Our test labs load sample boxes into climate chambers with a robot arm, and the arm's tool has to stay inside through the whole temperature cycle.
We need a two-finger electric gripper for that arm.

1. Quantity: 200 a year.
2. Work: flat sample boxes 75 to 80 mm wide across the grip, 50 mm deep and 30 mm thick, up to 0.4 kg. A box that starts to slip must not slide straight out.
3. Grip: 80 N on each finger, 100 N at peak, adjustable downwards. Keep a fourfold reserve against slip at a friction of 0.2.
4. Finger speed: 25 mm/s.
5. The fingers centre the box on the gripper's axis. Users must be able to add a second pair of fingers at right angles, for round and square samples.
6. Environment: dry air, -60 to +200 °C, with long soaks at both ends. IP20 is enough.
7. If power fails or the stop button is pressed, the box stays held. Holding for hours must not heat the gripper.
8. Supply: 48 V, 50 W, from a servo drive outside the chamber. Leads run unbroken through the chamber wall, in lengths given with each order.
9. It passes a port with its fingers open: at most 240 mm long, 110 mm wide and 70 mm high, loose leads not counted.
10. Mass: 1.1 kg.
11. It bolts to our existing bracket from below: two M4 screws 21 mm apart, entering 6 mm, and two 3 mm dowels 26 mm apart, 5 mm nearer the fingers than the screws and 4 mm high. Repeat the two threads on top for a lead support.
12. The maker is a precision machine shop. There will be no moulds or casting patterns, and one fitter builds each gripper with hand tools, a hand press, a freezer and a small oven.

# The design

**1. What the box and the chamber ask for**

- Slip: two fingers at 40 N and friction 0.2 hold 2 × 0.2 × 40 = 16 N. The box weighs 3.9 N, so 40 N already gives the fourfold reserve. The 80 N rating covers heavier handling.
- Heat: aluminium grows about 13 µm per metre and kelvin more than hardenable stainless steel. Over 180 K that is 0.08 mm on a 35 mm bore, more than a normal fit holds. This decides most materials.
- The rated load on the guides is 80 N, at peak 100 N, at the middle of the gripping surface, 39 mm in front of the head.

**2. One pinion and four racks**

A left-and-right-hand screw would centre two jaws. It lies across the head, so an in-line motor needs a right-angle drive, and the second pair of fingers needs another screw. One central pinion with four racks moves all four jaws equally.

- The pinion has 16 teeth of module 0.6, pitch radius 4.8 mm. Sixteen divides by four, so the racks sit alike at 90°.
- The racks cross on two levels, each 4 mm thick with 0.4 mm between them.
- Each jaw travels 8 mm. Fully closed, the rounded corners of neighbouring jaws are 0.85 mm apart. Fully open, they end 0.5 mm inside the rim.

**3. Keeping a loaded finger from jamming**

The box pushes 47 mm in front of the front racks' teeth. Over the 11.5 mm from the jaw's outer end to the inner end of the rack's block, the guide would see 80 × 47 / 11.5 = 327 N at each end. At a friction of 0.1 that costs 65 N of the grip. The front racks therefore get a tail that runs on the back of the guide plate, 33 mm from the jaw's outer end. The contacts fall to 114 N and the loss to 23 N. The rear racks' arms lie a level lower and don't touch the plate, so the supplied fingers go on the front pair.

The guide plate is hardened, ground 420 stainless, 6 mm thick. Each jaw has 0.03 mm of play per face, less a 0.015 mm dry film. Windows in the plate stop the jaws at both ends of travel.

**4. Torque from motor to finger**

- Direct drive: a 0.16 N m motor on this pinion gives 0.16 / 0.0048 / 2 = 17 N a finger without losses. That is too little.
- A single 10:1 spur pair with a 12-tooth, module 0.3 pinion moves the axis 19.8 mm sideways and puts 89 N on one tooth mesh.
- A planetary stage with sun 12, three planets of 48 and ring 108 gives 10:1 on the axis, with 30 N a mesh.

Grip is 0.16 × 10 × 0.6 / 0.0048 / 2 = 100 N a finger at 1.5 A, and 80 N at 1.2 A. The 0.6 is an assumed efficiency. At 25 mm/s the pinion turns at 50 rpm and the motor at 500 rpm. An Oldham coupling rated 4 N m carries at most 1.6 N m and takes up misalignment between pinion and carrier.

A rack drive runs backwards, so a spring-applied brake sits on the motor shaft. Holding 80 N on both fingers needs 2 × 80 × 0.0048 / 10 = 0.077 N m, and the brake gives 0.16. Long holds use no current.

**5. A motor that keeps its fits**

An aluminium case would save about 30 cm³ × 5 g = 0.15 kg. It would also grow 0.07 mm away from a stator shrunk in by 0.03 mm. Case, flange, rear shield and shaft are therefore all 420 stainless. A wave washer loads the two rotor bearings. Position comes from a size 08 resolver, because optical encoders don't bear 200 °C.

**6. Where aluminium stays**

Head housing, gear housing, rear cap, hoods and fingers are 6061-T6, for mass.

- Tie screws: 40.5 mm of free screw grows 0.67 µm/K. The 20 mm steel sleeve and 20.5 mm of aluminium under its head grow 0.69 µm/K, so the clamping force holds.
- The guide plate's second dowel sits in a slot, as the head grows 0.09 mm more than the plate between the dowels.

**7. Fingers for a hot box**

Each finger is an arm and a paddle, so another box needs only new paddles. 6061 keeps more strength than 7075 after long soaks at 200 °C, about 100 MPa. The paddle is 5 mm thick and 20 mm wide at its root: 80 × 30.5 / (20 × 5² / 6) = 29 MPa. In the 1 mm radius there the stress is an estimated 1.9 times as high. At the peak grip that makes about 70 MPa; a 4 mm paddle would reach about 108 MPa, more than the hot metal keeps. Silicone strips stand 0.8 mm proud, and a 2 mm lip at the tip catches a slipping box.

**8. Leads**

Power and brake wires leave through the front hood, resolver and winding sensor wires through the rear one. They are PTFE-insulated. A crimped ring in each hood takes a pull on the bundle. The plugs bear only -40 to +105 °C, so they stay outside the chamber.

**Making, at 200 a year**

- Housings, cap, hoods and fingers: milled from bar and anodised.
- Guide plate: milled, hardened, ground.
- Jaws and racks: milled from quenched and tempered bar; rack teeth cut with a form cutter, their arms hardened.
- Pinion, planets and sun: turned, hobbed, hardened, ground. The ring is turned, broached, hardened and ground; the planet pins are turned, hardened and ground.
- Motor case and flange: milled. Shaft, shield and carrier: turned, then milled.
- Resolver clamp, strips and gaskets: cut flat from sheet.
- Bought: motor kit, brake, resolver, coupling, five stainless bearings with C4 play, bushes, pins, screws, plugs.

**Assembly and service**

1. Fit bearing, carrier with planets, circlip and ring gear in the gear housing, then clamp on the coupling.
2. Shrink the magnet rotor on the chilled shaft. Add sun, key, brake hub and bearings.
3. Screw the flange to the case, shrink in the stator, slide in the rotor, then add shield with brake, resolver, clamp and cap.
4. Join motor, gear housing and head with four tie screws, and drop the rear pinion bearing into the head.
5. Set the pinion with its front bearing in the guide plate. With all jaws at their open stops, lay each rack into the pinion and screw it on. This times them.
6. Lower the plate, turn the pinion into the coupling by sliding a jaw, tighten the coupling through the hole on top, and screw the plate on.
7. Add fingers, leads and hoods, then calibrate.

The guide plate lifts off again with its racks in mesh once the fingers and the plate's screws are off and that coupling screw is loose. The rear shield slides off with the brake.

**Check against the brief**

1. Quantity: no moulds or patterns. 200 a year is about one gripper a working day; the hours each takes have to be worked out.
2. Box: met. The lips open to 85 mm and the strips close to 71.4 mm. There is 56 mm between arm and lip, and the strips span 28.4 mm of the 30 mm thickness. The lips stand 1.2 mm past the strips, so they catch a slipping box.
3. Grip: 80 and 100 N by calculation, to be tested; the drive's current limit adjusts it. The slip reserve is met, 4.1 at 40 N. One limit applies in the heat. A box held on the tip lips puts 80 × 59 / 83 = 57 MPa on the paddle, and about 108 MPa in the 1 mm radius at its root, so that use is limited to 40 N. With the box at the middle of the gripping surface, the peak grip reaches about 70 MPa in that radius, of the 100 MPa the hot metal keeps, an estimate to be tested; creep in long holds has yet to be added.
4. Speed: met by calculation; 25 mm/s takes 500 rpm, and 50 W at 0.16 N m gives 3000.
5. Centring: met. The second pair moves correctly but has the short guide, so it doesn't carry the 80 N rating; its limit is to be tested. At 50 N friction would already take 0.2 × 50 × 51 / 11.5 = 44 N. Whether the labs need more there, and so a longer guide, is an open question to them. Four fingers share the force, at most 50 N each. With four of the supplied arms the hubs meet 1 mm before the closed stop, so the strips then close to 73.4 mm only.
6. Temperature: to be tested. Motor and brake give about 11 W at rated grip, an estimated 230 °C inside against 250 °C insulation. IP20: by design, with windows 5.4 mm wide against the 12.5 mm limit; the jaws have no wipers.
7. Holding without power: the brake's torque is enough by calculation, 0.16 N m against 0.096 at peak grip, and it needs no current. The stop button cuts its supply too, so the brake closes. It locks the jaws' position, so the grip that is left after hours, as the silicone strips settle and the temperature changes, is to be tested.
8. Supply: met, 48 V and 50 W; moving at rated grip takes 2 × 80 × 0.025 / 0.6 = 7 W, plus 11 W of heat. The leads run unbroken to the plugs, cut to each order's length; the model draws them short.
9. Port: met with the two supplied fingers, 216.6 mm long of 240, 99 mm wide open of 110, 61.9 mm high of 70. A second pair of the same fingers makes it 99 mm high too, so it has to come off before the port; the buyer must still say if that is workable.
10. Mass: missed. The parts add up to about 1.27 kg: motor 0.68, reducer 0.10, head 0.27, jaws 0.05, fingers 0.08, the rest 0.09. The steel motor case is the price of the hot fits. Before release the motor case, flange, rear shield and head must together lose 0.17 kg. The case's flats are already only 2.5 mm thick, so whether these parts can give that much is still to be checked. It has to be worked out how much their corners and walls can lose before the stator's shrink fit or the threads suffer. The model doesn't have this change yet: it still shows the motor case, flange, rear shield and head at their full mass.
11. Bracket: met; threads are 21 mm apart and 6.5 mm deep, below and on top, and dowel holes 26 mm apart, 5 mm further forward and 4.5 mm deep.
12. Shop: met, all made parts are cut from bar or sheet. Fitter: the magnet rotor's 0.025 mm shrink fit opens by only about 0.029 mm between a -20 °C freezer and a 200 °C oven, so the shaft's tolerance has to be worked out.

design.py (build123d, millimetres) builds the pieces and their assembly, and ends with product, the parts list, where each made piece names the folder of its shop programs. Its other words: bodies: what moves as one, the first standing still; joins: how the copies of a body hold; joints: a tree, each at 0 in the pose drawn; flexible: thin and springy; stops: copies that meet at the end of a range; couples: gears, screws, belts and cables; cables: drawn only; order: each copy with the way it comes from, and how far; show: about six seconds of the product at work; stands: false if it is held, hung or bolted down; mounted: what a wall, door or bench holds; planet: wheels on a carrier; part_of: the larger machine; yearly: how many are made in a year; spec: the ratings, loads, sizes and flows of such a product; drives: what moves each axis; tools: tool points with their payload; tolerances: datums, sizes and fits that matter, by piece. Part 1 of 2:

FILE: design.py
"""High and low temperature electric gripper: a four-jaw centric head on a 40 mm servo, with two paddle fingers.

It is laid out for -60 to +200 C. The motor's case, flange, shield and shaft are of one steel, so that their fits hold over that range.
Pieces have their z along the gripper, towards the fingertips, x along the fingers' travel and y up, unless their function says otherwise.
Stations (.._AT) are measured along that axis from the face of the head.
"""
import math

from build123d import *


# ---- Fits and screws
FIT = 0.03  # play of a pilot; it comes off the spigot
PRESS = 0.02  # holes for pressed pins are reamed so much under size
BOND = 0.02  # and those for bonded pins so much over
K5, G6 = 0.005, -0.01  # journals on which a bearing is pressed, or slides
SEAT_PLAY = 0.015  # on a bearing's seat where the ring must slide, or where aluminium closes on it in the cold
FLOAT = 0.1  # end float of what lies between two housings
RUN = 0.03  # play on each face of a jaw's guide, before its film
FILM = 0.015  # dry lubricant on the jaws; the faces that are clamped stay bare
JAW_FIT = FIT + 2 * FILM
LEAD = 0.3  # lead-in of bores, spigots and shaft ends
EDGE = 0.5  # chamfer on the edges that a hand meets
ROUND = 1  # those of the fingers and the guide plate are rounded over
PITCH = {2: 0.4, 2.5: 0.45, 3: 0.5, 4: 0.7}
CLEAR = {2: 2.4, 2.5: 2.9, 3: 3.4}
SINK = {2.5: 5, 3: 6}  # counterbores for ISO 4762 heads, with room for aluminium to grow against steel
CAP_HEAD = {2: (3.8, 1.5), 2.5: (4.5, 2), 3: (5.5, 2.5)}  # ISO 4762: head, key
B685, B686, B688, B6801 = (5, 11, 5), (6, 13, 5), (8, 16, 5), (12, 21, 5)  # bore, outside, width

CLOSE, OPEN = 2, 6

# ---- Outside
HEAD_AF, HEAD_FLAT, HEAD_R = 60, 23, 2
PLATE_T, HEAD_L, GEAR_L, FLANGE_T, CASE_L, CAP_L = 6, 31, 15, 5, 53, 37
NECK, NECK_R, FLANGE_R = 42, 1.5, 3
MOTOR, CASE_CORNER, CAP_CORNER, MOTOR_R = 40, 6, 3.5, 2
HEAD_SLOPE = (HEAD_AF - NECK) / 2
AXIS_HEIGHT = HEAD_AF / 2
HEAD_AT = -PLATE_T
GEAR_AT = HEAD_AT - HEAD_L
FLANGE_AT = GEAR_AT - GEAR_L
CASE_AT = FLANGE_AT - FLANGE_T
CAP_AT = CASE_AT - CASE_L

# ---- Base jaws; places run outward from the axis
JAW_IN, JAW_OUT, JAW_W, JAW_T, JAW_R = 7.5, 23.5, 10.5, 2, 0.6
JAW_HOLES = (14.5, 20)
PEG_AT, PEG_D, PEG_DEEP = 11, 2.5, 1.2
CHANNEL_W, CHANNEL_DEEP, CHANNEL_IN, CHANNEL_R = 8.5, 2.5, 8, 2
GUIDE_IN, GUIDE_DEEP, GUIDE_R = CHANNEL_IN + CLOSE + 0.2, CHANNEL_DEEP - 0.2, 2.2  # the jaw's guide in the channel
TONGUE_W, KEY_DEEP = 5, 1  # the tongue passes the plate and keys into the rack
TONGUE_IN, TONGUE_OUT = JAW_HOLES[0] - TONGUE_W / 2, JAW_HOLES[1] + TONGUE_W / 2
CROSS_KEY_X, CROSS_KEY_W, CROSS_KEY_L, CROSS_KEY_H, CROSS_KEY_EDGE = sum(JAW_HOLES) / 2, 1.8, 3.8, 0.9, 0.2  # on the tongue's end; it takes the rack's thrust
KEY_POCKET_DEEP = CROSS_KEY_H + 0.2
RACK_AT = HEAD_AT - RUN
WINDOW_W, WINDOW_IN, WINDOW_OUT = 5.4, TONGUE_IN - CLOSE, TONGUE_OUT + OPEN  # its ends are the stops

# ---- Guide plate and head housing
FACE_SCREW = (23, 9.5)
FACE_SCREWS = [(sx * a, sy * b) for a, b in (FACE_SCREW, FACE_SCREW[::-1]) for sx in (1, -1) for sy in (1, -1)]
FACE_SINK, FACE_THREAD = 3.2, 6.5
TIE = 18
TIES = [(TIE, TIE), (-TIE, TIE), (-TIE, -TIE), (TIE, -TIE)]
TIE_SINK, TIE_SLEEVE = 25.5, (5.6, 3.2, 20)  # with a steel sleeve under its head, a tie screw grows in the heat as much as what it clamps
DOWELS, DOWEL_D, DOWEL_L, DOWEL_PLAY, DOWEL_IN_HEAD, DOWEL_IN_PLATE = [(13.5, 13.5), (-13.5, -13.5)], 3, 8, 0.02, 5, 3.5
DOWEL_SLOT = (4, DOWEL_D + 0.05)  # the second dowel slides as the aluminium head grows in the heat
LIP_D = 11  # the shoulders behind the pinion's bearings
FACE_RING_D, FACE_RING_R, FACE_RING_DEEP = 14.5, 0.75, 0.2  # the fine groove round the bearing in the face
FACE_BEARING_SUNK = 0.2  # the racks pass clear of it
ROOM_DEEP, ROOM_GAP, ROOM_R, ROOM_BOSS = 11.5, 0.5, 2.5, 16  # room for the racks
WELL_IN, WELL_WALL, WELL_R, WELL_DEEP = 11.5, 0.8, 4.2, 24  # four wells in its floor lighten the head
PINION_BEARING_AT = -15  # the rear one
COUPLING_ROOM, HEAD_SPIGOT, HEAD_SPIGOT_L = 19.5, 26, 2.4
HEAD_DOWEL, HEAD_DOWEL_IN, HEAD_DOWEL_HOLE = (0, 17.5), 4.5, 4  # pressed in the gear housing, it clocks the head
KEY_HOLE = 3  # reaches the coupling's front clamp screw

# ---- Pinion and racks
MODULE, PINION_Z, PINION_SHIFT = 0.6, 16, 0.3
PITCH_R, RACK_PITCH = MODULE * PINION_Z / 2, math.pi * MODULE
RACK_LINE = PITCH_R + PINION_SHIFT * MODULE
RACK_TIPS = MODULE - RACK_LINE
BACKLASH = 0.03  # taken off every tooth
RACK_T, RACK_STEP = 4, 4.4  # the two pairs of racks cross on two levels
RACK_BACK, RACK_IN, RACK_HALF, RACK_KNEE, RACK_HOLE = 9.6, 12, 4, 12.3, 2.7
RACK_TAIL = 9.5  # a front rack's tail runs on the guide plate, 33 from the jaw's outer end; these two take the finger's tilt
RACK_GAPS = range(-5, 4)
PINION_AT = -0.5
PINION_STEPS = [(B686[0] + K5, 5.3, LEAD), (7.6, 0.4, 0), (MODULE * (PINION_Z + 2 + 2 * PINION_SHIFT), 8.4, 0.4), (7.6, 0.4, 0),
                (B686[0] + G6, 12, LEAD)]  # diameter, length, chamfer
CENTRE_D, CENTRE_DEEP = 2, 2.5

# ---- Oldham coupling
COUPLING_AT, COUPLING_D, COUPLING_L, COUPLING_HUB, COUPLING_SEAT = -21.2, 18, 16, 5.2, 2.5
TENON_W, TENON_H, TENON_ANGLE = 5, 2.2, 45
CLAMP_X, CLAMP_Z = -5.5, -COUPLING_HUB / 2
COUPLING_BORE, COUPLING_FLAT = 6, 2.5  # D-bores
SHAFT_FLAT, SHAFT_FLAT_L = COUPLING_FLAT - 0.02, 5.8

# ---- Planetary stage, 10:1
FINE, SUN_Z, PLANET_Z, SHIFT, FINE_BACKLASH = 0.3, 12, 48, 0.4, 0.02
PLANET_BACKLASH = 0.04  # with its mate's, it outlasts the play of the pilots
RING_Z = SUN_Z + 2 * PLANET_Z
RATIO = 1 + RING_Z / SUN_Z
ORBIT = FINE * (SUN_Z + PLANET_Z) / 2
PLANET_ANGLES = (0, 120, 240)
CARRIER_BEARING_AT = GEAR_AT - HEAD_SPIGOT_L - FLOAT
CARRIER_AT = -31.5
CARRIER_STEPS = [(COUPLING_BORE, 6, LEAD), (B6801[0] + K5, 0.9, 0.2), (11.5, 1.1, 0), (B6801[0] + K5, 5, 0), (13.8, 1.3, 0), (26, 3.7, LEAD)]  # groove for DIN 471 12 x 1
RING_AT, RING_D, RING_T = -49.5, 36, 4.5
PLANET_AT, PLANET_T, PLANET_BORE, BUSH_BORE, PLANET_FLOAT = RING_AT - 0.2, 4, 5.5, 4, 0.3
PLANET_STEPS = [(FINE * (PLANET_Z + 2 - 2 * SHIFT), PLANET_T, LEAD)]
PIN_STEPS = [(3, 3.6, LEAD), (BUSH_BORE - RUN, PLANET_T + PLANET_FLOAT, 0), (7, 0.6, 0.1)]  # shank, journal, and the head that keeps the planet on
PIN_LEAD = 0.15
RING_PINS, RING_PIN_D, RING_PIN_L, RING_PIN_DEEP = [(18.4, 0), (-18.4, 0)], 2, 8, 6
RING_NOTCH = RING_PIN_D + 0.1
SUN_AT = RING_AT - 0.5  # clear of the carrier
SUN_STEPS = [(FINE * (SUN_Z + 2 + 2 * SHIFT), 5, LEAD), (2.52, 8, LEAD)]  # the shank is 0.02 tight in the motor shaft

# ---- Gear housing
SPIGOT_ROOM, CARRIER_LIP, CARRIER_LIP_T, CARRIER_ROOM = HEAD_SPIGOT_L + 0.2, 19, 1, 28
CARRIER_SEAT, RING_RECESS = GEAR_AT - CARRIER_BEARING_AT + B6801[2], RING_AT - FLANGE_AT + FLOAT
MOUNT_X, MOUNT_Z, MOUNT_DEEP = 10.5, -8.5, 6.5  # M4 for the robot's bracket
MOUNT_DOWEL_X, MOUNT_DOWEL_Z, MOUNT_DOWEL_DEEP = 13, -3.5, 4.5  # two 3 H7 holes underneath locate the gripper on that bracket

# ---- Motor, inside
STATOR_D, STATOR_BORE, STACK_L, STACK_AT, COIL_L, COIL_D = 35, 19, 20, -65.5, 4, 31
ROTOR_D, ROTOR_BORE, ROTOR_L = 18.2, 12, STACK_L + 2
ROTOR_SEAT = ROTOR_BORE + 0.025  # the magnets' steel ring, bored H6, is shrunk on the shaft and stays tight hot and cold
BRAKE_D, BRAKE_BORE, BRAKE_L, BRAKE_R, BRAKE_THREAD = 28, 8, 12, 11.5, 4.8
BRAKE_PLATE, BRAKE_DISC_T, BRAKE_GAP = 1.2, 1.8, 0.1  # released, the disc floats with this gap on each side
BRAKE_HUB_AF, BRAKE_HUB_D, BRAKE_HUB_L, BRAKE_HUB_PLAY = 11.5, 14, 8, 0.05  # the rear bearing passes through the disc's square hole
CASE_BORE = STATOR_D - 0.03  # a shrink fit of steel on steel, which stays tight hot and cold
LOCK_ANGLE, STATOR_PIN_R, SHIELD_PIN_R = 20, 18, 19.2  # stator and rear shield take pins like the ring gear's
STATOR_PIN_DEEP = CASE_AT - STACK_AT + RING_PIN_L
FLANGE_COLLAR_L, FLANGE_COLLAR_BORE = CASE_AT - STACK_AT, 32.5  # the stack stops on this collar
FLANGE_RECESS = FLANGE_AT - (RING_AT - RING_T)
PIN_ROOM_D, PIN_ROOM_DEEP, FLANGE_PIN_DEEP = 27, FLANGE_RECESS + 0.7, FLANGE_RECESS + 0.5  # for the heads of the planet pins, and for the ring pins
FLANGE_HUB_D, FLANGE_HUB_L, FLANGE_LIP, FLANGE_SINK = 20, 3.5, 13, 2.7
FLANGE_SCREWS = [(16.6, 13), (-13, 16.6), (-16.6, -13), (13, -16.6)]
FLANGE_THREAD = 6.5
RESOLVER_D, RESOLVER_BORE, RESOLVER_L, RESOLVER_SHAFT, RESOLVER_ROTOR_L = 20.32, 13.6, 16, 4, 15  # size 08
ROTOR_PROUD, ROTOR_THREAD, ROTOR_WASHER = 0.3, 5, (6, 2.2, 0.5)  # a screw in the shaft's end clamps the resolver's rotor
SHAFT_AT = SUN_AT - SUN_STEPS[0][1]
SHAFT_STEPS = [(B688[0] + K5, 5.5, LEAD), (10, 2, 0), (14, 2, LEAD), (ROTOR_SEAT, 22.5, LEAD), (10, 13.5, LEAD), (BRAKE_BORE + PRESS, 9.5, LEAD),
               (B685[0] + K5, 8, 0.2), (RESOLVER_SHAFT - FIT, RESOLVER_ROTOR_L - ROTOR_PROUD, LEAD)]
SUN_HOLE, SUN_HOLE_DEEP = 2.5, 9
KEY_AT, KEY_L, KEY_W, KEYWAY_W, KEYWAY_DEEP = -105, 8, 2, 1.98, 1.2  # DIN 6885 A 2 x 2 x 8, keyway P9
SHIELD_PILOT_L, COLLAR_D, COLLAR_T, SHIELD_D, SHIELD_L = 1, 38, 2.5, 29, 16
SHIELD_AT = CAP_AT + SHIELD_PILOT_L
SHIELD_LIP, WAVE_D, WAVE_BORE, WAVE_T, WAVE_H = 8.4, 10.6, 7.8, 0.12, 0.8  # the washer as fitted; free, it stands 1.4 high, and takes up both bearings' play and width tolerance
WAVE_GAP_BAND = 0.03  # plus or minus, on each face of flange, case, shield and shaft that sets its gap
SHIELD_STEPS = [(CASE_BORE - FIT, SHIELD_PILOT_L, LEAD), (COLLAR_D - FIT, COLLAR_T, LEAD), (SHIELD_D, SHIELD_L - SHIELD_PILOT_L - COLLAR_T, LEAD)]
SHIELD_SEAT = SHIELD_PILOT_L + B685[2] + WAVE_H
WIRE_NOTCH_W, WIRE_NOTCH_IN, PT100_X = 4, 14.9, -15.7  # the Pt100's wires pass here
RESOLVER_PIN, RESOLVER_PIN_L, RESOLVER_PIN_IN = (0, 9), 6, 4.5  # it clocks the resolver's stator
CLAMP_T, CLAMP_BAND, CLAMP_R, CLAMP_EYE, CLAMP_THREAD, SPACER_L = 0.5, 3, 12.4, 4.2, 4.4, 8
TAB_W, TAB_IN, TAB_SPRUNG = 4, 8.8, 0.3  # midway between its screws the ring's three tabs press the stator, with about 70 N together
RESOLVER_SEAT = RESOLVER_L - SPACER_L - TAB_SPRUNG
RESOLVER_AT = SHIELD_AT - SHIELD_L + RESOLVER_SEAT
CLAMP_AT = SHIELD_AT - SHIELD_L - SPACER_L - CLAMP_T
TRIO = (30, 150, 270)  # angles of the brake's and the clamp's screws
CAP_GAP = 0.1  # the cap bears on the shield's collar, not on the case
CAP_FRONT = CAP_AT - CAP_GAP
CAP_ROOM, CAP_WALL, CAP_SCREW, CAP_THREAD = 35, 2, 15, 6
CAP_FOOT = 5.4  # the screws clamp no more aluminium than this, so that the heat does not stretch them
CAP_SCREWS = [(sx * CAP_SCREW, sy * CAP_SCREW) for sx in (1, -1) for sy in (1, -1)]
VENT_Y, VENT_Z, VENT_L, VENT_W, VENT_DEEP = -9, -7.5, 6, 2, 9

# ---- Cable hoods
HOOD_W, HOOD_H, HOOD_L, HOOD_SLOPE = 27, 11, 19.5, 7.5
HOODS_AT = (-88.5, -125)
HOOD_SCREW_X, HOOD_SCREW_Z, HOOD_SINK, HOOD_SEAT, HOOD_THREAD = 10, -9, 5, 3.6, 6.6
HOOD_ROOM_W, HOOD_ROOM_H, HOOD_ROOM_L, HOOD_ROOM_R, HOOD_WALL = 5.6, 8.5, 11.5, 1.6, 2
SLEEVE_D, SLEEVE_OUT, SLEEVE_HOLE, EXIT_H = 5.5, 2, 5.3, 4.5
BUNDLE_D, GROMMET_L = 4, 3
CRIMP_D, CRIMP_BORE, CRIMP_L = 7, 5.1, 2.5  # a ring crimped on each bundle lies in a slot behind the hood's wall and takes pull and push
CRIMP_SLOT_W, CRIMP_SLOT_L = 10, CRIMP_L + 0.2
SLEEVE_L = CRIMP_L + HOOD_WALL + SLEEVE_OUT
GASKET_T, GASKET_SQUEEZE = 1, 0.15
HOOD_Y = MOTOR / 2 + GASKET_T - GASKET_SQUEEZE
WIRE_HOLES_AT = (-97.3, -134.8)

# ---- Fingers
ARM_BACK, ARM_FRONT, ARM_HALF, ARM_R = 1, 10, 11.5, 2
HUB_IN, HUB_CORNER, WAIST_AT, WAIST_HALF = 8, 4.5, 27.5, 6
HUB_SINK = 2.7
PADDLE_IN, PADDLE_T, PADDLE_HALF, PADDLE_TIP, PADDLE_R = 38.5, 5, 16, 69.5, 1.5
PADDLE_OUT = PADDLE_IN + PADDLE_T
ROOT_HALF, ROOT_END, ROOT_R = 10, 11, 2
ROOT_FIT = 0.1  # play of the paddle's root in its arm, before anodising
PADDLE_SCREW_Y, PADDLE_SCREW_Z, PADDLE_SINK, PADDLE_THREAD = 5.5, 5.5, 7.3, 6
PAD_H, PAD_END, PAD_CORNER, PAD_FOOT = 1.8, 8.5, 2, 1  # the root is thicker round its screws, and seats in a pocket of the arm
POCKET_END, POCKET_R, CHANNEL_RELIEF = PAD_END + 0.6, 2.05, 0.2
LIP_L, LIP_H, GROOVE_W, GROOVE_DEEP = 3.5, 2, 3, 1.5
STRIP_Y, STRIP_Z, STRIP_L, STRIP_W, STRIP_T = 12.3, 39, 44.5, 3.8, 2
SLOT_L, SLOT_W, SLOT_DEEP = 46, 4, 1.2

# ---- Plugs
PLUG_PITCH, PLUG_H, PLUG_W, PLUG_EAR, PLUG_HOLE_DEEP = 3.5, 9, 6.5, 3, 3
SIGNAL_ENTRIES = [((k - 1.5) * PLUG_PITCH, y) for k in range(4) for y in (1.6, -1.6)]
POWER_ENTRIES = [((k - 2.5) * PLUG_PITCH, 0) for k in range(6)]

# ---- Leads: the middle of each bundle as it lies, power first, in the product's frame.
# They are made to the length that reaches the drive outside the chamber, and drawn as short as for the bench
SLACK = ([(-82, -5, 56.5), (-82, -12, 58.3), (-80.5, -22, 60), (-75, -34, 60.5), (-64, -46.5, 59.5), (-51, -55.5, 56), (-38.5, -62, 51), (-13, -72, 39.5),
          (20, -82, 21), (49, -87, 5), (68, -93, 2.6), (84.5, -97.5, 2.8), (92, -103, 3.5)],
         [(-116, -2, 56.5), (-101.5, -13, 60.5), (-86, -24, 64.5), (-70, -35, 67), (-46, -50.5, 66.5), (-32.5, -58.5, 63), (-9.5, -71.5, 54), (4, -79.5, 47.5),
          (20.5, -89, 41), (36.5, -98.5, 34), (50.5, -108.5, 25), (56.5, -115, 17)])
WIRE_D, LAY_R, LAY = (1.2, 0.8), (1.25, 1.1), ((120, 60, 180, 0, 240, 300), (157, 203, 112, 248, 292, 68, 337, 23))  # the wires round that middle
WIRE_BEND, SLEEVING_WALL, SLEEVED = 5.2, 0.2, (5, 5)  # sleeved up to this place of the slack
RESOLVER_LEAD_R, RESOLVER_LEAD_ANGLES, LOOP_AT = 8, range(200, 341, 28), -139.5  # the feedback wires turn in a loop in the rear cap

UP, DOWN = (Align.CENTER, Align.CENTER, Align.MIN), (Align.CENTER, Align.CENTER, Align.MAX)


# ---- Features that many pieces share. Holes go down from the current locations.

def polar(radius, angle):
    return radius * math.cos(math.radians(angle)), radius * math.sin(math.radians(angle))


def rear(z):
    """A face that looks towards the motor; x and y keep their meaning in on_rear()."""
    return Plane((0, 0, z), x_dir=(1, 0, 0), z_dir=(0, 0, -1))


def on_rear(points, z):
    return [Plane((x, y, z), x_dir=(1, 0, 0), z_dir=(0, 0, -1)) for x, y in points]


def on_side(points, way):
    return [Plane(point, x_dir=(0, 0, 1), z_dir=way) for point in points]


def bore(d, depth, lead=0.0):
    Cylinder(d / 2, depth, align=DOWN, mode=Mode.SUBTRACT)
    if lead:
        Cone(d / 2, d / 2 + lead, lead, align=DOWN, mode=Mode.SUBTRACT)


def core_depth(d, depth):
    return depth + 2 * PITCH[d]


def tapped(d, depth):
    bore(d, depth)
    bore(d - PITCH[d], core_depth(d, depth))


def spigot(d, length):
    """Stands up from the current location, with a lead-in."""
    Cylinder(d / 2, length - LEAD, align=UP)
    with Locations((0, 0, length - LEAD)):
        Cone(d / 2, d / 2 - LEAD, LEAD, align=UP)


def shaft_flat(end, align):
    """The flat that the coupling's D-bore drives by, from a shaft's end."""
    with Locations((0, SHAFT_FLAT, end)):
        Box(COUPLING_BORE, COUPLING_BORE, SHAFT_FLAT_L, align=(Align.CENTER, Align.MIN, align), mode=Mode.SUBTRACT)


def step_ends(steps):
    """z at the front of each step of a shaft, and at its rear end."""
    return [-sum(step[1] for step in steps[:k]) for k in range(len(steps) + 1)]


def shaft_points(steps):
    """Radius and z along a stepped shaft; a step's chamfer goes on those of its corners that stand out."""
    ends, points = step_ends(steps), []
    for k, (d, _, c) in enumerate(steps):
        before = steps[k - 1][0] if k else 0
        after = steps[k + 1][0] if k + 1 < len(steps) else 0
        points += [(d / 2 - c, ends[k]), (d / 2, ends[k] - c)] if c and d - before > 2 * c else [(d / 2, ends[k])]
        points += [(d / 2, ends[k + 1] + c), (d / 2 - c, ends[k + 1])] if c and d - after > 2 * c + 0.2 else [(d / 2, ends[k + 1])]
    return points


def shaft_section(steps):
    points = shaft_points(steps)
    with BuildSketch(Plane.XZ) as section:
        Polygon((0, 0), *points, (0, points[-1][1]), align=None)
    return section.sketch


def half_tooth(module, teeth, shift, thinner, radius):
    """Half the angle that an involute tooth of 20 degrees takes up at a radius."""
    pressure = math.radians(20)
    base = module * teeth / 2 * math.cos(pressure)
    there = math.acos(base / max(radius, base))
    thick = module * (math.pi / 2 + 2 * shift * math.tan(pressure)) - thinner
    return math.degrees(thick / (module * teeth) + math.tan(pressure) - pressure - math.tan(there) + there)


def gear_outline(module, teeth, shift, thinner, addendum=1.0, dedendum=1.25):
    """A spur gear with a tooth on +x."""
    pitch = module * teeth / 2
    tip, root = pitch + module * (addendum + shift), pitch - module * (dedendum - shift)
    foot = max(root, pitch * math.cos(math.radians(20)))
    radii = (foot, (foot + tip) / 2, tip)
    halves = [half_tooth(module, teeth, shift, thinner, r) for r in radii]
    with BuildSketch() as gear:
        with BuildLine():
            for k in range(teeth):
                a, step = 360 * k / teeth, 360 / teeth
                for side in (-1, 1):
                    ThreePointArc(*[polar(r, a + side * h) for r, h in zip(radii, halves)])
                    if foot > root:
                        Line(polar(root, a + side * halves[0]), polar(foot, a + side * halves[0]))
                ThreePointArc(polar(tip, a - halves[2]), polar(tip, a), polar(tip, a + halves[2]))
                ThreePointArc(polar(root, a + halves[0]), polar(root, a + step / 2), polar(root, a + step - halves[0]))
        make_face()
    return gear.sketch


def square_outline(size, corner=0.0, radius=0.0):
    with BuildSketch() as outline:
        Rectangle(size, size)
        if corner:
            chamfer(outline.vertices(), corner)
        if radius:
            fillet(outline.vertices(), radius)
    return outline.sketch


def head_outline():
    return square_outline(HEAD_AF, (HEAD_AF - HEAD_FLAT) / 2, HEAD_R)


def bar_outline(start, end, width, radius):
    """A rounded bar along x."""
    with BuildSketch() as outline:
        with Locations(((start + end) / 2, 0)):
            if 2 * radius < width:
                RectangleRounded(end - start, width, radius)
            else:
                SlotOverall(end - start, width)
    return outline.sketch


# ---- Head

def dowel_slot_outline():
    with BuildSketch() as slot:
        with Locations(DOWELS[1]):
            SlotOverall(*DOWEL_SLOT, rotation=45)
    return slot.sketch


def make_guide_plate():
    with BuildPart() as plate:
        extrude(head_outline(), amount=PLATE_T, dir=(0, 0, -1))
        fillet(plate.edges().group_by(Axis.Z)[-1], ROUND)
        with BuildSketch():
            with PolarLocations(0, 4):
                add(bar_outline(CHANNEL_IN, HEAD_AF / 2 + 5, CHANNEL_W, CHANNEL_R))
        extrude(amount=-CHANNEL_DEEP, mode=Mode.SUBTRACT)
        with BuildSketch():
            with PolarLocations(0, 4):
                add(bar_outline(WINDOW_IN, WINDOW_OUT, WINDOW_W, WINDOW_W / 2))
        extrude(amount=-PLATE_T, mode=Mode.SUBTRACT)
        bore(LIP_D, PLATE_T, LEAD)
        with Locations((0, 0, FACE_RING_R - FACE_RING_DEEP)):
            Torus(FACE_RING_D / 2, FACE_RING_R, mode=Mode.SUBTRACT)
        with Locations(rear(-PLATE_T)):
            bore(B686[1], B686[2] + FACE_BEARING_SUNK, LEAD)
        with Locations(*FACE_SCREWS):
            bore(SINK[3], FACE_SINK)
            bore(CLEAR[3], PLATE_T)
        with Locations(*TIES):
            bore(SINK[3], PLATE_T)
        with Locations(*on_rear(DOWELS[:1], -PLATE_T)):
            bore(DOWEL_D + DOWEL_PLAY, DOWEL_IN_PLATE, LEAD)
        with BuildSketch(Plane.XY.offset(-PLATE_T)):
            add(dowel_slot_outline())
        extrude(amount=DOWEL_IN_PLATE, mode=Mode.SUBTRACT)
        chamfer(plate.edges(Select.LAST).group_by(Axis.Z)[0], LEAD)
    return plate.part


def rack_room_outline():
    """The cross in which the four racks travel."""
    wide, narrow = RACK_BACK + ROOM_GAP, RACK_HALF + ROOM_GAP
    knee, end = RACK_KNEE + OPEN + 0.2, TONGUE_OUT + OPEN + 0.3
    arm = [(knee, -wide), (knee + wide - narrow, -narrow), (end, -narrow), (end, narrow), (knee + wide - narrow, narrow), (knee, wide), (wide, wide)]
    with BuildSketch() as room:
        Polygon(*[Vector(point).rotate(Axis.Z, 90 * k) for k in range(4) for point in arm], align=None)
        fillet(room.vertices(), ROOM_R)
    return room.sketch


def well_outline():
    half, knee = RACK_BACK + ROOM_GAP - WELL_WALL, RACK_KNEE + OPEN
    with BuildSketch() as well:
        Polygon((WELL_IN, -half), (knee, -half), (knee + half, 0), (knee, half), (WELL_IN, half), align=None)
        fillet(well.vertices(), WELL_R)
    return well.sketch


def make_head_housing():
    seat = PINION_BEARING_AT - HEAD_AT
    with BuildPart() as head:
        Box(HEAD_AF + 2, HEAD_AF + 2, HEAD_L, align=DOWN)
        chamfer(head.edges().group_by(Axis.Z)[0], HEAD_SLOPE + 1)
        extrude(head_outline(), amount=HEAD_L, dir=(0, 0, -1), mode=Mode.INTERSECT)
        with Locations(rear(-HEAD_L)):
            spigot(HEAD_SPIGOT - FIT, HEAD_SPIGOT_L)
        extrude(rack_room_outline(), amount=ROOM_DEEP, dir=(0, 0, -1), mode=Mode.SUBTRACT)
        with BuildSketch():
            with PolarLocations(0, 4):
                add(well_outline())
        extrude(amount=-WELL_DEEP, mode=Mode.SUBTRACT)
        with Locations((0, 0, seat)):
            Cylinder(ROOM_BOSS / 2, ROOM_DEEP + seat, align=DOWN)
            bore(B686[1] + SEAT_PLAY, B686[2] + FLOAT, LEAD)
            bore(LIP_D, HEAD_L)
        with Locations(rear(-HEAD_L - HEAD_SPIGOT_L)):
            bore(COUPLING_ROOM, coupling_room_depth(), LEAD)
        with Locations(*FACE_SCREWS):
            tapped(3, FACE_THREAD)
        with Locations(*TIES):
            bore(SINK[3], TIE_SINK)
            bore(CLEAR[3], HEAD_L)
        with Locations(*DOWELS):
            bore(DOWEL_D - PRESS, DOWEL_IN_HEAD + 1, LEAD)
        with Locations(*on_rear([HEAD_DOWEL], -HEAD_L)):
            bore(DOWEL_D + DOWEL_PLAY, HEAD_DOWEL_HOLE, LEAD)
        with Locations(*on_side([(CLAMP_X, HEAD_AF / 2, COUPLING_AT + CLAMP_Z - HEAD_AT)], (0, 1, 0))):
            bore(KEY_HOLE, HEAD_AF / 2)
    return head.part


def coupling_room_depth():
    return PINION_BEARING_AT - B686[2] - 1 - (GEAR_AT - HEAD_SPIGOT_L)


def jaw_outlines():
    """Cap, guide and tongue."""
    return (bar_outline(JAW_IN, JAW_OUT, JAW_W, JAW_R), bar_outline(GUIDE_IN, JAW_OUT, CHANNEL_W - 2 * RUN, GUIDE_R),
            bar_outline(TONGUE_IN, TONGUE_OUT, TONGUE_W - FIT, TONGUE_W / 2))


def cross_key_outline(length, width):
    with BuildSketch() as key:
        with Locations((CROSS_KEY_X, 0)):
            SlotOverall(length, width, rotation=90)
    return key.sketch


def key_pocket_outline():
    return cross_key_outline(CROSS_KEY_L + 0.6, CROSS_KEY_W)


def make_base_jaw():
    cap, guide, tongue = jaw_outlines()
    with BuildPart() as jaw:
        with BuildSketch(Plane.XY.offset(RUN)):
            add(cap)
        extrude(amount=JAW_T - RUN)
        chamfer(jaw.edges().group_by(Axis.Z)[-1], LEAD)
        with BuildSketch(Plane.XY.offset(RUN)):
            add(guide)
        extrude(amount=-GUIDE_DEEP - RUN)
        extrude(tongue, amount=KEY_DEEP - RACK_AT, dir=(0, 0, -1))
        with BuildSketch(Plane.XY.offset(RACK_AT - KEY_DEEP)):
            add(cross_key_outline(CROSS_KEY_L, CROSS_KEY_W - FIT))
        extrude(amount=-CROSS_KEY_H)
        chamfer(jaw.edges().group_by(Axis.Z)[0], CROSS_KEY_EDGE)
        with Locations(*[(x, 0, JAW_T) for x in JAW_HOLES]):
            bore(2.5, JAW_T - RACK_AT + KEY_DEEP)  # M2.5 right through: finger from the front, rack from behind
        with Locations((PEG_AT, 0, JAW_T)):
            bore(PEG_D, PEG_DEEP)
    return jaw.part


def rack_outline(arm=True):
    """The block under the jaw and, with arm, the blank for the teeth."""
    block = [(RACK_KNEE, -RACK_BACK), (RACK_KNEE + RACK_BACK - RACK_HALF, -RACK_HALF), (TONGUE_OUT, -RACK_HALF), (TONGUE_OUT, RACK_HALF), (RACK_IN, RACK_HALF)]
    rest = [(RACK_IN, RACK_TIPS), (-RACK_TAIL, RACK_TIPS), (-RACK_TAIL, -RACK_BACK)] if arm else [(RACK_IN, -RACK_BACK)]
    with BuildSketch() as outline:
        Polygon(*block, *rest, align=None)
        fillet(outline.vertices().group_by(Axis.X)[-1], 2)
        fillet([v for v in outline.vertices() if (v.X, v.Y) in (block[1], (RACK_IN, RACK_TIPS))], 2.2)
    return outline.sketch


def rack_gaps():
    slope = math.tan(math.radians(20))
    half = RACK_PITCH / 4 + BACKLASH / 2
    mouth, floor = half + 1.5 * MODULE * slope, half - 1.25 * MODULE * slope
    with BuildSketch() as gaps:
        with Locations(*[(k * RACK_PITCH, -RACK_LINE) for k in RACK_GAPS]):
            Polygon((-floor, -1.25 * MODULE), (floor, -1.25 * MODULE), (mouth, 1.5 * MODULE), (-mouth, 1.5 * MODULE), align=None)
    return gaps.sketch


def rack(drop):
    """A rack whose toothed arm lies drop below the face that runs on the guide plate."""
    with BuildPart() as piece:
        with BuildSketch(Plane.XY.offset(-drop)):
            add(rack_outline())
        extrude(amount=-RACK_T)
        if drop:
            extrude(rack_outline(arm=False), amount=drop, dir=(0, 0, -1))
        extrude(rack_gaps(), amount=drop + RACK_T, dir=(0, 0, -1), mode=Mode.SUBTRACT)
        with BuildSketch(Plane.YZ.offset(TONGUE_OUT)):
            wall = [(TONGUE_W / 2, -KEY_DEEP), (TONGUE_W / 2, -LEAD), (TONGUE_W / 2 + LEAD, 0)]
            Polygon(*wall, *[(-y, z) for y, z in wall[::-1]], align=None)
        extrude(amount=RACK_IN - TONGUE_OUT - 1, mode=Mode.SUBTRACT)
        extrude(key_pocket_outline(), amount=KEY_DEEP + KEY_POCKET_DEEP, dir=(0, 0, -1), mode=Mode.SUBTRACT)
        with Locations(*[(x, 0) for x in JAW_HOLES]):
            bore(RACK_HOLE, drop + RACK_T)
    return piece.part


def make_front_rack():
    return rack(0)


def make_rear_rack():
    return rack(RACK_STEP)


def make_pinion_shaft():
    ends = step_ends(PINION_STEPS)
    with BuildPart() as pinion:
        revolve(shaft_section(PINION_STEPS), Axis.Z)
        with BuildSketch(Plane.XY.offset(ends[2])):
            Circle(PITCH_R + 2 * MODULE)
            add(gear_outline(MODULE, PINION_Z, PINION_SHIFT, BACKLASH, addendum=1.05), mode=Mode.SUBTRACT)
        extrude(amount=ends[3] - ends[2], mode=Mode.SUBTRACT)
        bore(CENTRE_D, CENTRE_DEEP)
        shaft_flat(ends[-1], Align.MIN)
    return pinion.part


# ---- Reducer

def make_gear_housing():
    with BuildPart() as housing:
        extrude(square_outline(NECK, radius=NECK_R), amount=GEAR_L, dir=(0, 0, -1))
        bore(HEAD_SPIGOT, SPIGOT_ROOM, LEAD)
        with Locations((0, 0, -SPIGOT_ROOM)):
            bore(B6801[1] + SEAT_PLAY, CARRIER_SEAT - SPIGOT_ROOM, LEAD)
        bore(CARRIER_LIP, GEAR_L)
        with Locations(rear(-GEAR_L)):
            bore(RING_D, RING_RECESS, LEAD)
            bore(CARRIER_ROOM, GEAR_L - CARRIER_SEAT - CARRIER_LIP_T)
        with Locations(*on_rear(RING_PINS, -GEAR_L)):
            bore(RING_PIN_D + BOND, RING_PIN_DEEP + 0.6)
        with Locations(*TIES):
            bore(CLEAR[3], GEAR_L)
        for side in (1, -1):
            with Locations(*on_side([(x, side * NECK / 2, MOUNT_Z) for x in (MOUNT_X, -MOUNT_X)], (0, side, 0))):
                tapped(4, MOUNT_DEEP)
        with Locations(*on_side([(x, -NECK / 2, MOUNT_DOWEL_Z) for x in (MOUNT_DOWEL_X, -MOUNT_DOWEL_X)], (0, -1, 0))):
            bore(DOWEL_D, MOUNT_DOWEL_DEEP, LEAD)
        with Locations(HEAD_DOWEL):
            bore(DOWEL_D - PRESS, HEAD_DOWEL_IN + 1, LEAD)
    return housing.part


def make_carrier():
    with BuildPart() as carrier:
        revolve(shaft_section(CARRIER_STEPS), Axis.Z)
        shaft_flat(0, Align.MAX)
        with Locations(*on_rear([polar(ORBIT, a) for a in PLANET_ANGLES], step_ends(CARRIER_STEPS)[-1])):
            bore(PIN_STEPS[0][0] - PRESS, CARRIER_STEPS[-1][1], PIN_LEAD)
    return carrier.part


def make_planet_pin():
    with BuildPart() as pin:
        revolve(shaft_section(PIN_STEPS), Axis.Z)
    return pin.part


def make_planet():
    with BuildPart() as planet:
        revolve(shaft_section(PLANET_STEPS), Axis.Z)
        with BuildSketch():
            Circle(PLANET_STEPS[0][0])
            add(gear_outline(FINE, PLANET_Z, -SHIFT, PLANET_BACKLASH, addendum=1.05), mode=Mode.SUBTRACT)
        extrude(amount=-PLANET_T, mode=Mode.SUBTRACT)
        bore(PLANET_BORE, PLANET_T, LEAD)
    return planet.part


def make_sun_gear():
    with BuildPart() as sun:
        revolve(shaft_section(SUN_STEPS), Axis.Z)
        with BuildSketch():
            Circle(SUN_STEPS[0][0])
            add(gear_outline(FINE, SUN_Z, SHIFT, FINE_BACKLASH, addendum=1.05), mode=Mode.SUBTRACT)
        extrude(amount=-SUN_STEPS[0][1], mode=Mode.SUBTRACT)
    return sun.part


def ring_tooth_points():
    """Corners of the ring's teeth, one of them on +x; at 108 teeth a flank is straight within 0.013."""
    pitch = FINE * RING_Z / 2
    radii = (pitch - FINE * (1 + SHIFT), pitch + FINE * (1.25 - SHIFT))
    tip, root = [half_tooth(FINE, RING_Z, -SHIFT, -FINE_BACKLASH, r) for r in radii]
    gap = [(radii[0], -tip), (radii[1], -root), (radii[1], root), (radii[0], tip)]
    return [polar(r, 360 * (k + 0.5) / RING_Z + a) for k in range(RING_Z) for r, a in gap]


def ring_notches():
    with BuildSketch() as notches:
        with PolarLocations(0, len(RING_PINS)):
            add(bar_outline(RING_PINS[0][0] - RING_NOTCH / 2, RING_D / 2 + 4, RING_NOTCH, RING_NOTCH / 2))
    return notches.sketch


def make_ring_gear():
    with BuildPart() as ring:
        revolve(shaft_section([(RING_D - FIT, RING_T, LEAD)]), Axis.Z)
        with BuildSketch():
            Polygon(*ring_tooth_points(), align=None)
            add(ring_notches())
        extrude(amount=-RING_T, mode=Mode.SUBTRACT)
    return ring.part


# ---- Motor

def make_motor_flange():
    with BuildPart() as flange:
        extrude(square_outline(NECK, radius=FLANGE_R), amount=FLANGE_T, dir=(0, 0, -1))
        chamfer(flange.edges().group_by(Axis.Z)[0] + flange.edges().group_by(Axis.Z)[-1], EDGE)
        with Locations(rear(-FLANGE_T)):
            spigot(CASE_BORE - FIT, FLANGE_COLLAR_L)
        with Locations(rear(-FLANGE_T - FLANGE_COLLAR_L)):
            bore(FLANGE_COLLAR_BORE, FLANGE_COLLAR_L, LEAD)
        with Locations(rear(-FLANGE_T)):
            Cylinder(FLANGE_HUB_D / 2, FLANGE_HUB_L, align=UP)
        bore(RING_D, FLANGE_RECESS, LEAD)
        bore(PIN_ROOM_D, PIN_ROOM_DEEP)
        bore(FLANGE_LIP, FLANGE_T)
        with Locations(rear(-FLANGE_T - FLANGE_HUB_L)):
            bore(B688[1], B688[2], LEAD)
        with Locations(*RING_PINS):
            bore(RING_NOTCH, FLANGE_PIN_DEEP)
        with Locations(*FLANGE_SCREWS):
            bore(SINK[2.5], FLANGE_SINK)
            bore(CLEAR[2.5], FLANGE_T)
        with Locations(*TIES):
            bore(3, FLANGE_T)  # M3
    return flange.part


def hood_holes(hood, front):
    """Under hood 0 or 1, in a piece whose front face stands at front: the wires' hole and the two threads."""
    return (0, MOTOR / 2, WIRE_HOLES_AT[hood] - front), [(x, MOTOR / 2, HOODS_AT[hood] + HOOD_SCREW_Z - front) for x in (HOOD_SCREW_X, -HOOD_SCREW_X)]


def hood_seat(hood, front):
    wires, screws = hood_holes(hood, front)
    with Locations(*on_side([wires], (0, 1, 0))):
        bore(SLEEVE_HOLE, MOTOR / 4, EDGE)
    with Locations(*on_side(screws, (0, 1, 0))):
        bore(2, HOOD_THREAD)  # M2, through the wall


def make_motor_case():
    with BuildPart() as case:
        extrude(square_outline(MOTOR, CASE_CORNER, MOTOR_R), amount=CASE_L, dir=(0, 0, -1))
        chamfer(case.edges().group_by(Axis.Z)[0], EDGE)
        bore(CASE_BORE, CASE_L, LEAD)
        with Locations(polar(STATOR_PIN_R, LOCK_ANGLE)):
            bore(RING_PIN_D + BOND, STATOR_PIN_DEEP + 0.2)
            bore(RING_PIN_D - 0.1, STATOR_PIN_DEEP + 0.8)
        with Locations(*on_rear([polar(SHIELD_PIN_R, LOCK_ANGLE)], -CASE_L)):
            bore(RING_PIN_D + BOND, RING_PIN_DEEP + 0.2)
        with Locations(rear(-CASE_L)):
            bore(CASE_BORE, CASE_L, LEAD)
        with Locations(*FLANGE_SCREWS):
            tapped(2.5, FLANGE_THREAD)
        with Locations(*on_rear(CAP_SCREWS, -CASE_L)):
            tapped(2.5, CAP_THREAD)
        hood_seat(0, CASE_AT)
    return case.part


def keyway_outline():
    """Seen from +y, with x along the shaft."""
    return bar_outline(KEY_AT - SHAFT_AT - KEY_L / 2, KEY_AT - SHAFT_AT + KEY_L / 2, KEYWAY_W, KEY_W / 2)


def make_motor_shaft():
    with BuildPart() as shaft:
        revolve(shaft_section(SHAFT_STEPS), Axis.Z)
        bore(SUN_HOLE, SUN_HOLE_DEEP, LEAD)
        with Locations(rear(step_ends(SHAFT_STEPS)[-1])):
            tapped(2, ROTOR_THREAD)
        with BuildSketch(*on_side([(0, SHAFT_STEPS[5][0] / 2 - KEYWAY_DEEP, 0)], (0, 1, 0))):
            add(keyway_outline())
        extrude(amount=KEY_W, mode=Mode.SUBTRACT)
    return shaft.part


def wire_notch_outline():
    return bar_outline(-COLLAR_D / 2 - 5, -WIRE_NOTCH_IN, WIRE_NOTCH_W, WIRE_NOTCH_W / 2)


def pin_notch_outline():
    return bar_outline(SHIELD_PIN_R - RING_NOTCH / 2, COLLAR_D / 2 + 4, RING_NOTCH, RING_NOTCH / 2).rotate(Axis.Z, LOCK_ANGLE)


def make_rear_shield():
    with BuildPart() as shield:
        revolve(shaft_section(SHIELD_STEPS), Axis.Z)
        bore(B685[1] + SEAT_PLAY, SHIELD_SEAT, LEAD)
        bore(SHIELD_LIP, SHIELD_L)
        with Locations(rear(-SHIELD_L)):
            bore(RESOLVER_D + FIT, RESOLVER_SEAT, LEAD)
        with Locations(*[polar(BRAKE_R, a) for a in TRIO]):
            tapped(2, BRAKE_THREAD)
        with Locations(*on_rear([polar(CLAMP_R, a) for a in TRIO], -SHIELD_L)):
            tapped(2, CLAMP_THREAD)
        with Locations(*on_rear([RESOLVER_PIN], RESOLVER_SEAT - SHIELD_L)):
            bore(RING_PIN_D + BOND, RESOLVER_PIN_IN + 0.2)
        for notch in (wire_notch_outline(), pin_notch_outline()):
            extrude(notch, amount=SHIELD_L, dir=(0, 0, -1), mode=Mode.SUBTRACT)
    return shield.part


def make_resolver_clamp():
    eyes = [polar(CLAMP_R, a) for a in TRIO]
    with BuildPart() as clamp:
        with BuildSketch():
            Circle(CLAMP_R + CLAMP_BAND / 2)
            Circle(CLAMP_R - CLAMP_BAND / 2, mode=Mode.SUBTRACT)
            with PolarLocations(0, len(TRIO), start_angle=TRIO[0] + 60):
                add(bar_outline(TAB_IN, CLAMP_R, TAB_W, EDGE))
            with Locations(*eyes):
                Circle(CLAMP_EYE / 2)
                Circle(CLEAR[2] / 2, mode=Mode.SUBTRACT)
        extrude(amount=CLAMP_T)
    return clamp.part


def vent_outline():
    """Seen from -x, with x along the gripper and y up."""
    with BuildSketch() as vent:
        with Locations((VENT_Z, VENT_Y)):
            SlotOverall(VENT_L, VENT_W, rotation=90)
    return vent.sketch


def make_rear_cap():
    with BuildPart() as cap:
        extrude(square_outline(MOTOR, CAP_CORNER, MOTOR_R), amount=CAP_L, dir=(0, 0, -1))
        chamfer(cap.edges().group_by(Axis.Z)[0], EDGE)
        bore(COLLAR_D, COLLAR_T - CAP_GAP, LEAD)
        with Locations(polar(SHIELD_PIN_R, LOCK_ANGLE)):
            bore(RING_NOTCH, COLLAR_T - CAP_GAP)
        bore(CAP_ROOM, CAP_L - CAP_WALL)
        with Locations(*on_rear(CAP_SCREWS, -CAP_L)):
            bore(SINK[2.5], CAP_L - CAP_FOOT)
            bore(CLEAR[2.5], CAP_L)
        hood_seat(1, CAP_FRONT)
        with BuildSketch(*on_side([(-MOTOR / 2, 0, 0)], (-1, 0, 0))):
            add(vent_outline())
        extrude(amount=-VENT_DEEP, mode=Mode.SUBTRACT)
    return cap.part


def hood_room_outline(width=HOOD_ROOM_W):
    """Seen from +y, with x along the gripper."""
    return bar_outline(-HOOD_WALL - HOOD_ROOM_L, -HOOD_WALL, width, HOOD_ROOM_R)


def crimp_slot_outline():
    return bar_outline(-HOOD_WALL - CRIMP_SLOT_L, -HOOD_WALL, CRIMP_SLOT_W, 1.1)


def exit_outline():
    """An arch, open below, so that the hood goes on over the finished bundle."""
    with BuildSketch() as arch:
        SlotCenterToCenter(2 * EXIT_H, SLEEVE_HOLE, rotation=90)
    return arch.sketch


def make_cable_hood():
    with BuildPart() as hood:
        Box(HOOD_W, HOOD_H, HOOD_L, align=(Align.CENTER, Align.MIN, Align.MAX))
        chamfer(hood.edges().group_by(Axis.Y)[-1].sort_by(Axis.Z)[:3], HOOD_SLOPE)
        with BuildSketch(*on_side([(0, 0, 0)], (0, 1, 0))):
            add(hood_room_outline())
            add(crimp_slot_outline())
        extrude(amount=HOOD_ROOM_H, mode=Mode.SUBTRACT)
        extrude(exit_outline(), amount=HOOD_WALL + 1, dir=(0, 0, -1), mode=Mode.SUBTRACT)
        chamfer([e for e in hood.edges().group_by(Axis.Z)[-1] if abs(e.center().X) < SLEEVE_HOLE and e.center().Y < HOOD_ROOM_H], LEAD)
        with Locations(*on_side([(x, HOOD_H, HOOD_SCREW_Z) for x in (HOOD_SCREW_X, -HOOD_SCREW_X)], (0, 1, 0))):
            bore(HOOD_SINK, HOOD_H - HOOD_SEAT)
            bore(CLEAR[2], HOOD_H)
    return hood.part


def make_hood_gasket():
    """Flat, with x along the gripper."""
    with BuildPart() as gasket:
        with BuildSketch():
            add(bar_outline(-HOOD_L, 0, HOOD_W, EDGE))
            add(hood_room_outline(CRIMP_SLOT_W), mode=Mode.SUBTRACT)
            with Locations((HOOD_SCREW_Z, HOOD_SCREW_X), (HOOD_SCREW_Z, -HOOD_SCREW_X)):
                Circle(CLEAR[2] / 2, mode=Mode.SUBTRACT)
        extrude(amount=GASKET_T)
    return gasket.part


# ---- Fingers

def arm_outline():
    flare = ARM_HALF - WAIST_HALF
    half = [(HUB_IN, ARM_HALF - HUB_CORNER), (HUB_IN + HUB_CORNER, ARM_HALF), (WAIST_AT - flare, ARM_HALF), (WAIST_AT, WAIST_HALF), (WAIST_AT + flare, ARM_HALF), (PADDLE_OUT, ARM_HALF)]
    with BuildSketch() as outline:
        Polygon(*[(x, -y) for x, y in half], *half[::-1], align=None)
        fillet([v for v in outline.vertices() if v.X < PADDLE_OUT], ARM_R + 0.2)
    return outline.sketch


def hub_slot_outline():
    return bar_outline(JAW_HOLES[0] - SINK[2.5] / 2, JAW_HOLES[1] + SINK[2.5] / 2, SINK[2.5], SINK[2.5] / 2)


def hub_groove_outline():
    """Straddles the jaw; the peg stays standing in it."""
    return bar_outline(HUB_IN - 6, JAW_OUT + 1.5, JAW_W + JAW_FIT, 1.6)


def root_pocket_outline():
    """Seen from the arm's end, with x along the gripper; it is open to the rear."""
    return bar_outline(ARM_BACK - 5, POCKET_END, 2 * ROOT_HALF + ROOT_FIT, POCKET_R)


def make_finger_arm():
    with BuildPart() as arm:
        with BuildSketch(Plane.XY.offset(ARM_BACK)):
            add(arm_outline())
        extrude(amount=ARM_FRONT - ARM_BACK)
        fillet(arm.edges().group_by(Axis.Z)[-1], ROUND)
        with BuildSketch(Plane.XY.offset(ARM_BACK)):
            add(hub_groove_outline())
            with Locations((PEG_AT, 0)):
                Circle((PEG_D - JAW_FIT) / 2, mode=Mode.SUBTRACT)
        extrude(amount=JAW_T - ARM_BACK, mode=Mode.SUBTRACT)
        with BuildSketch(Plane.XY.offset(ARM_FRONT)):
            add(hub_slot_outline())
        extrude(amount=-HUB_SINK, mode=Mode.SUBTRACT)
        with Locations(*[(x, 0, ARM_FRONT) for x in JAW_HOLES]):
            bore(CLEAR[2.5], ARM_FRONT - JAW_T)
        with Locations((PADDLE_OUT, 0, 0)):
            Box(PADDLE_T + CHANNEL_RELIEF, 2 * ROOT_HALF + ROOT_FIT, ARM_FRONT, align=(Align.MAX, Align.CENTER, Align.MIN), mode=Mode.SUBTRACT)
        with BuildSketch(*on_side([(PADDLE_IN, 0, 0)], (1, 0, 0))):
            add(root_pocket_outline())
        extrude(amount=-PAD_H, mode=Mode.SUBTRACT)
        with Locations(*on_side([(PADDLE_IN - PAD_H, y, PADDLE_SCREW_Z) for y in (PADDLE_SCREW_Y, -PADDLE_SCREW_Y)], (1, 0, 0))):
            tapped(3, PADDLE_THREAD)
    return arm.part


def paddle_outline():
    """Flat, with x along the gripper from the head's face."""
    half = [(ARM_BACK, ROOT_HALF), (ROOT_END, ROOT_HALF), (ROOT_END + PADDLE_HALF - ROOT_HALF, PADDLE_HALF), (PADDLE_TIP, PADDLE_HALF)]
    with BuildSketch() as outline:
        Polygon(*[(x, -y) for x, y in half], *half[::-1], align=None)
        fillet([v for v in outline.vertices() if v.X == ROOT_END], ROOT_R + 0.2)
        fillet([v for v in outline.vertices() if abs(v.Y) == PADDLE_HALF], PADDLE_R)
    return outline.sketch


def strip_slot_outline():
    return bar_outline(STRIP_Z - SLOT_L / 2, STRIP_Z + SLOT_L / 2, SLOT_W, 1.1)


def pad_corners():
    """The front edge of the pad on the root, run out past both sides."""
    half = [(PAD_END, ROOT_HALF - PAD_CORNER), (PAD_END - 2 * PAD_CORNER, ROOT_HALF + PAD_CORNER)]
    return [(x, -y) for x, y in half[::-1]] + half

def gripping_recess():
    """What is cut away between the pad and the lip."""
    groove, side = PADDLE_TIP - LIP_L - GROOVE_W / 2, 2 * PADDLE_HALF
    out = pad_corners()[0][0]
    with BuildPart() as recess:
        with BuildSketch(Plane.XY.offset(PADDLE_T)):
            Polygon(*pad_corners()[::-1], (out, -side), (groove, -side), (groove, side), (out, side), align=None)
        extrude(amount=LIP_H)
        fillet(recess.edges().group_by(Axis.Z)[0], PAD_FOOT)
        with BuildSketch(Plane.YZ.offset(ROOT_END)):  # the two long edges, rounded over
            with Locations((0, PADDLE_T - ROUND)):
                Rectangle(2 * PADDLE_HALF + 2, ROUND, align=(Align.CENTER, Align.MIN))
                SlotOverall(2 * PADDLE_HALF, 2 * ROUND, mode=Mode.SUBTRACT)
        extrude(amount=groove - ROOT_END - PAD_FOOT)
    return recess.part


def make_paddle():
    """The outer face lies on z = 0, the gripping side looks up."""
    with BuildPart() as paddle:
        extrude(paddle_outline(), amount=PADDLE_T + LIP_H, dir=(0, 0, 1))
        fillet(paddle.edges().group_by(Axis.Z)[0] + paddle.edges().group_by(Axis.Z)[-1], ROUND)
        corner = (Align.MAX, Align.CENTER, Align.MIN)
        with Locations((PADDLE_TIP - LIP_L, 0, PADDLE_T - GROOVE_DEEP)):
            Box(GROOVE_W, 3 * PADDLE_HALF, GROOVE_DEEP + LIP_H, align=corner, mode=Mode.SUBTRACT)
        add(gripping_recess(), mode=Mode.SUBTRACT)
        with Locations((ROOT_END, 0, PADDLE_T + PAD_H)):
            Box(ROOT_END, 3 * ROOT_HALF, LIP_H, align=corner, mode=Mode.SUBTRACT)
        with BuildSketch(Plane.XY.offset(PADDLE_T)):
            with Locations((0, STRIP_Y), (0, -STRIP_Y)):
                add(strip_slot_outline())
        extrude(amount=-SLOT_DEEP, mode=Mode.SUBTRACT)
        with Locations(*on_rear([(PADDLE_SCREW_Z, PADDLE_SCREW_Y), (PADDLE_SCREW_Z, -PADDLE_SCREW_Y)], 0)):
            bore(CLEAR[3], PADDLE_T + PAD_H, (PADDLE_SINK - CLEAR[3]) / 2)  # countersink for ISO 10642 M3
    return paddle.part


def make_grip_strip():
    with BuildPart() as strip:
        extrude(bar_outline(-STRIP_L / 2, STRIP_L / 2, STRIP_W, EDGE), amount=STRIP_T, dir=(0, 0, 1))
    return strip.part


# ---- Bought parts

def key_socket(across, depth):
    with Locations((0, 0, -depth)):
        for angle in (0, 60, 120):
            Box(across, across / math.sqrt(3), depth, rotation=(0, 0, angle), align=UP, mode=Mode.SUBTRACT)


def make_cap_screw(d, length):
    head, key = CAP_HEAD[d]
    with BuildPart() as screw:
        Cylinder(head / 2, d, align=UP)
        chamfer(screw.edges().group_by(Axis.Z)[-1], 0.09 * d)
        Cylinder(d / 2, length, align=DOWN)
        chamfer(screw.edges().group_by(Axis.Z)[0], 0.12 * d)
        with Locations((0, 0, d)):
            key_socket(key, 0.55 * d)
    return screw.part


def make_countersunk_screw():
    with BuildPart() as screw:
        Cone(1.5, 3.36, 1.86, align=DOWN)
        Cylinder(1.5, 12, align=DOWN)
        chamfer(screw.edges().group_by(Axis.Z)[0], 0.3)
        key_socket(2, 1.3)
    return screw.part


def make_pin(d, length):
    with BuildPart() as pin:
        Cylinder(d / 2, length, align=UP)
        chamfer(pin.edges().filter_by(GeomType.CIRCLE), 0.1 * d)
    return pin.part


def make_tube(outside, inside, length, edge=0.0):
    with BuildPart() as tube:
        Cylinder(outside / 2, length, align=UP)
        Cylinder(inside / 2, length, align=UP, mode=Mode.SUBTRACT)
        if edge:
            chamfer(tube.edges().filter_by(GeomType.CIRCLE), edge)
    return tube.part


def make_inner_ring(size):
    d, outside, width = size
    with BuildPart() as ring:
        add(make_tube(d + 0.32 * (outside - d), d, width, 0.2))
        with Locations((0, 0, width / 2)):
            Torus((d + outside) / 4, 0.14 * (outside - d) + 0.01, mode=Mode.SUBTRACT)  # raceway
    return ring.part


def make_outer_ring(size):
    """With its shields, and its balls as one ring."""
    d, outside, width = size
    with BuildPart() as ring:
        add(make_tube(outside, outside - 0.32 * (outside - d), width, 0.2))
        with Locations((0, 0, 0.3), (0, 0, width - 0.6)):
            add(make_tube(outside - 1, d + 0.32 * (outside - d) + 0.1, 0.3))
        with Locations((0, 0, width / 2)):
            Torus((d + outside) / 4, 0.14 * (outside - d))
    return ring.part


def make_wave_washer():
    def wave(radius):
        return Edge.make_spline([(*polar(radius, a), (WAVE_H - WAVE_T) / 2 * (1 + math.cos(math.radians(3 * a)))) for a in range(0, 360, 10)], periodic=True)

    with BuildPart() as washer:
        extrude(Face.make_surface_from_curves(wave(WAVE_BORE / 2), wave(WAVE_D / 2)), amount=WAVE_T, dir=(0, 0, 1))
    return washer.part


def make_circlip():
    inner, lug, band, gap = 5.75, 3.3, 1.8, 3.3
    with BuildPart() as ring:
        with BuildSketch():
            with Locations((0, 0.2 * band)):
                Circle(inner + 0.8 * band)
            with Locations((-3.35, -0.6 * inner), (3.35, -0.6 * inner)):
                Rectangle(3.4, inner + lug, align=(Align.CENTER, Align.MAX))
            Circle(inner + lug, mode=Mode.INTERSECT)
            Circle(inner, mode=Mode.SUBTRACT)
            Rectangle(gap, inner + 2 * lug, align=(Align.CENTER, Align.MAX), mode=Mode.SUBTRACT)
            with Locations((-3.35, -6.5), (3.35, -6.5)):
                Circle(0.85, mode=Mode.SUBTRACT)
        extrude(amount=1)
    return ring.part


def make_key():
    with BuildPart() as key:
        extrude(bar_outline(-KEY_L / 2, KEY_L / 2, KEY_W, KEY_W / 2), amount=KEY_W, dir=(0, 0, 1))
        chamfer(key.edges().group_by(Axis.Z)[0] + key.edges().group_by(Axis.Z)[-1], 0.2)
    return key.part


def make_coupling():
    """One of the two clamp hubs; its tenon points to -z."""
    with BuildPart() as hub:
        Cylinder(COUPLING_D / 2, COUPLING_HUB + TENON_H, align=DOWN)
        chamfer(hub.edges().group_by(Axis.Z)[-1], LEAD)
        with Locations((0, 0, -COUPLING_HUB)):
            with PolarLocations(TENON_W / 2, 2, start_angle=TENON_ANGLE + 90):
                Box(COUPLING_D, COUPLING_D, TENON_H, align=(Align.MIN, Align.CENTER, Align.MAX), mode=Mode.SUBTRACT)
        bore(COUPLING_BORE, COUPLING_L, LEAD)
        with Locations((0, COUPLING_FLAT, CLAMP_Z)):
            Box(COUPLING_BORE, 1, COUPLING_HUB - 2 * LEAD, align=(Align.CENTER, Align.MIN, Align.CENTER))
        Box(COUPLING_D, 0.8, COUPLING_L, align=(Align.MAX, Align.CENTER, Align.MAX), mode=Mode.SUBTRACT)
        with Locations(*on_side([(CLAMP_X, COUPLING_D / 2, CLAMP_Z)], (0, 1, 0))):
            bore(4.6, COUPLING_D / 2 - COUPLING_SEAT)
            bore(2.7, COUPLING_D / 2)
            bore(2.5, COUPLING_D)
    return hub.part


def make_coupling_disc():
    thick = COUPLING_L - 2 * COUPLING_HUB
    with BuildPart() as disc:
        add(make_tube(COUPLING_D, COUPLING_BORE + 0.6, thick, 0.2))
        for face in (Plane.XY.offset(thick), rear(0)):  # its two slots cross
            with Locations(face):
                Box(COUPLING_D + 2, TENON_W + FIT, TENON_H + FLOAT, rotation=(0, 0, TENON_ANGLE), align=DOWN, mode=Mode.SUBTRACT)
    return disc.part
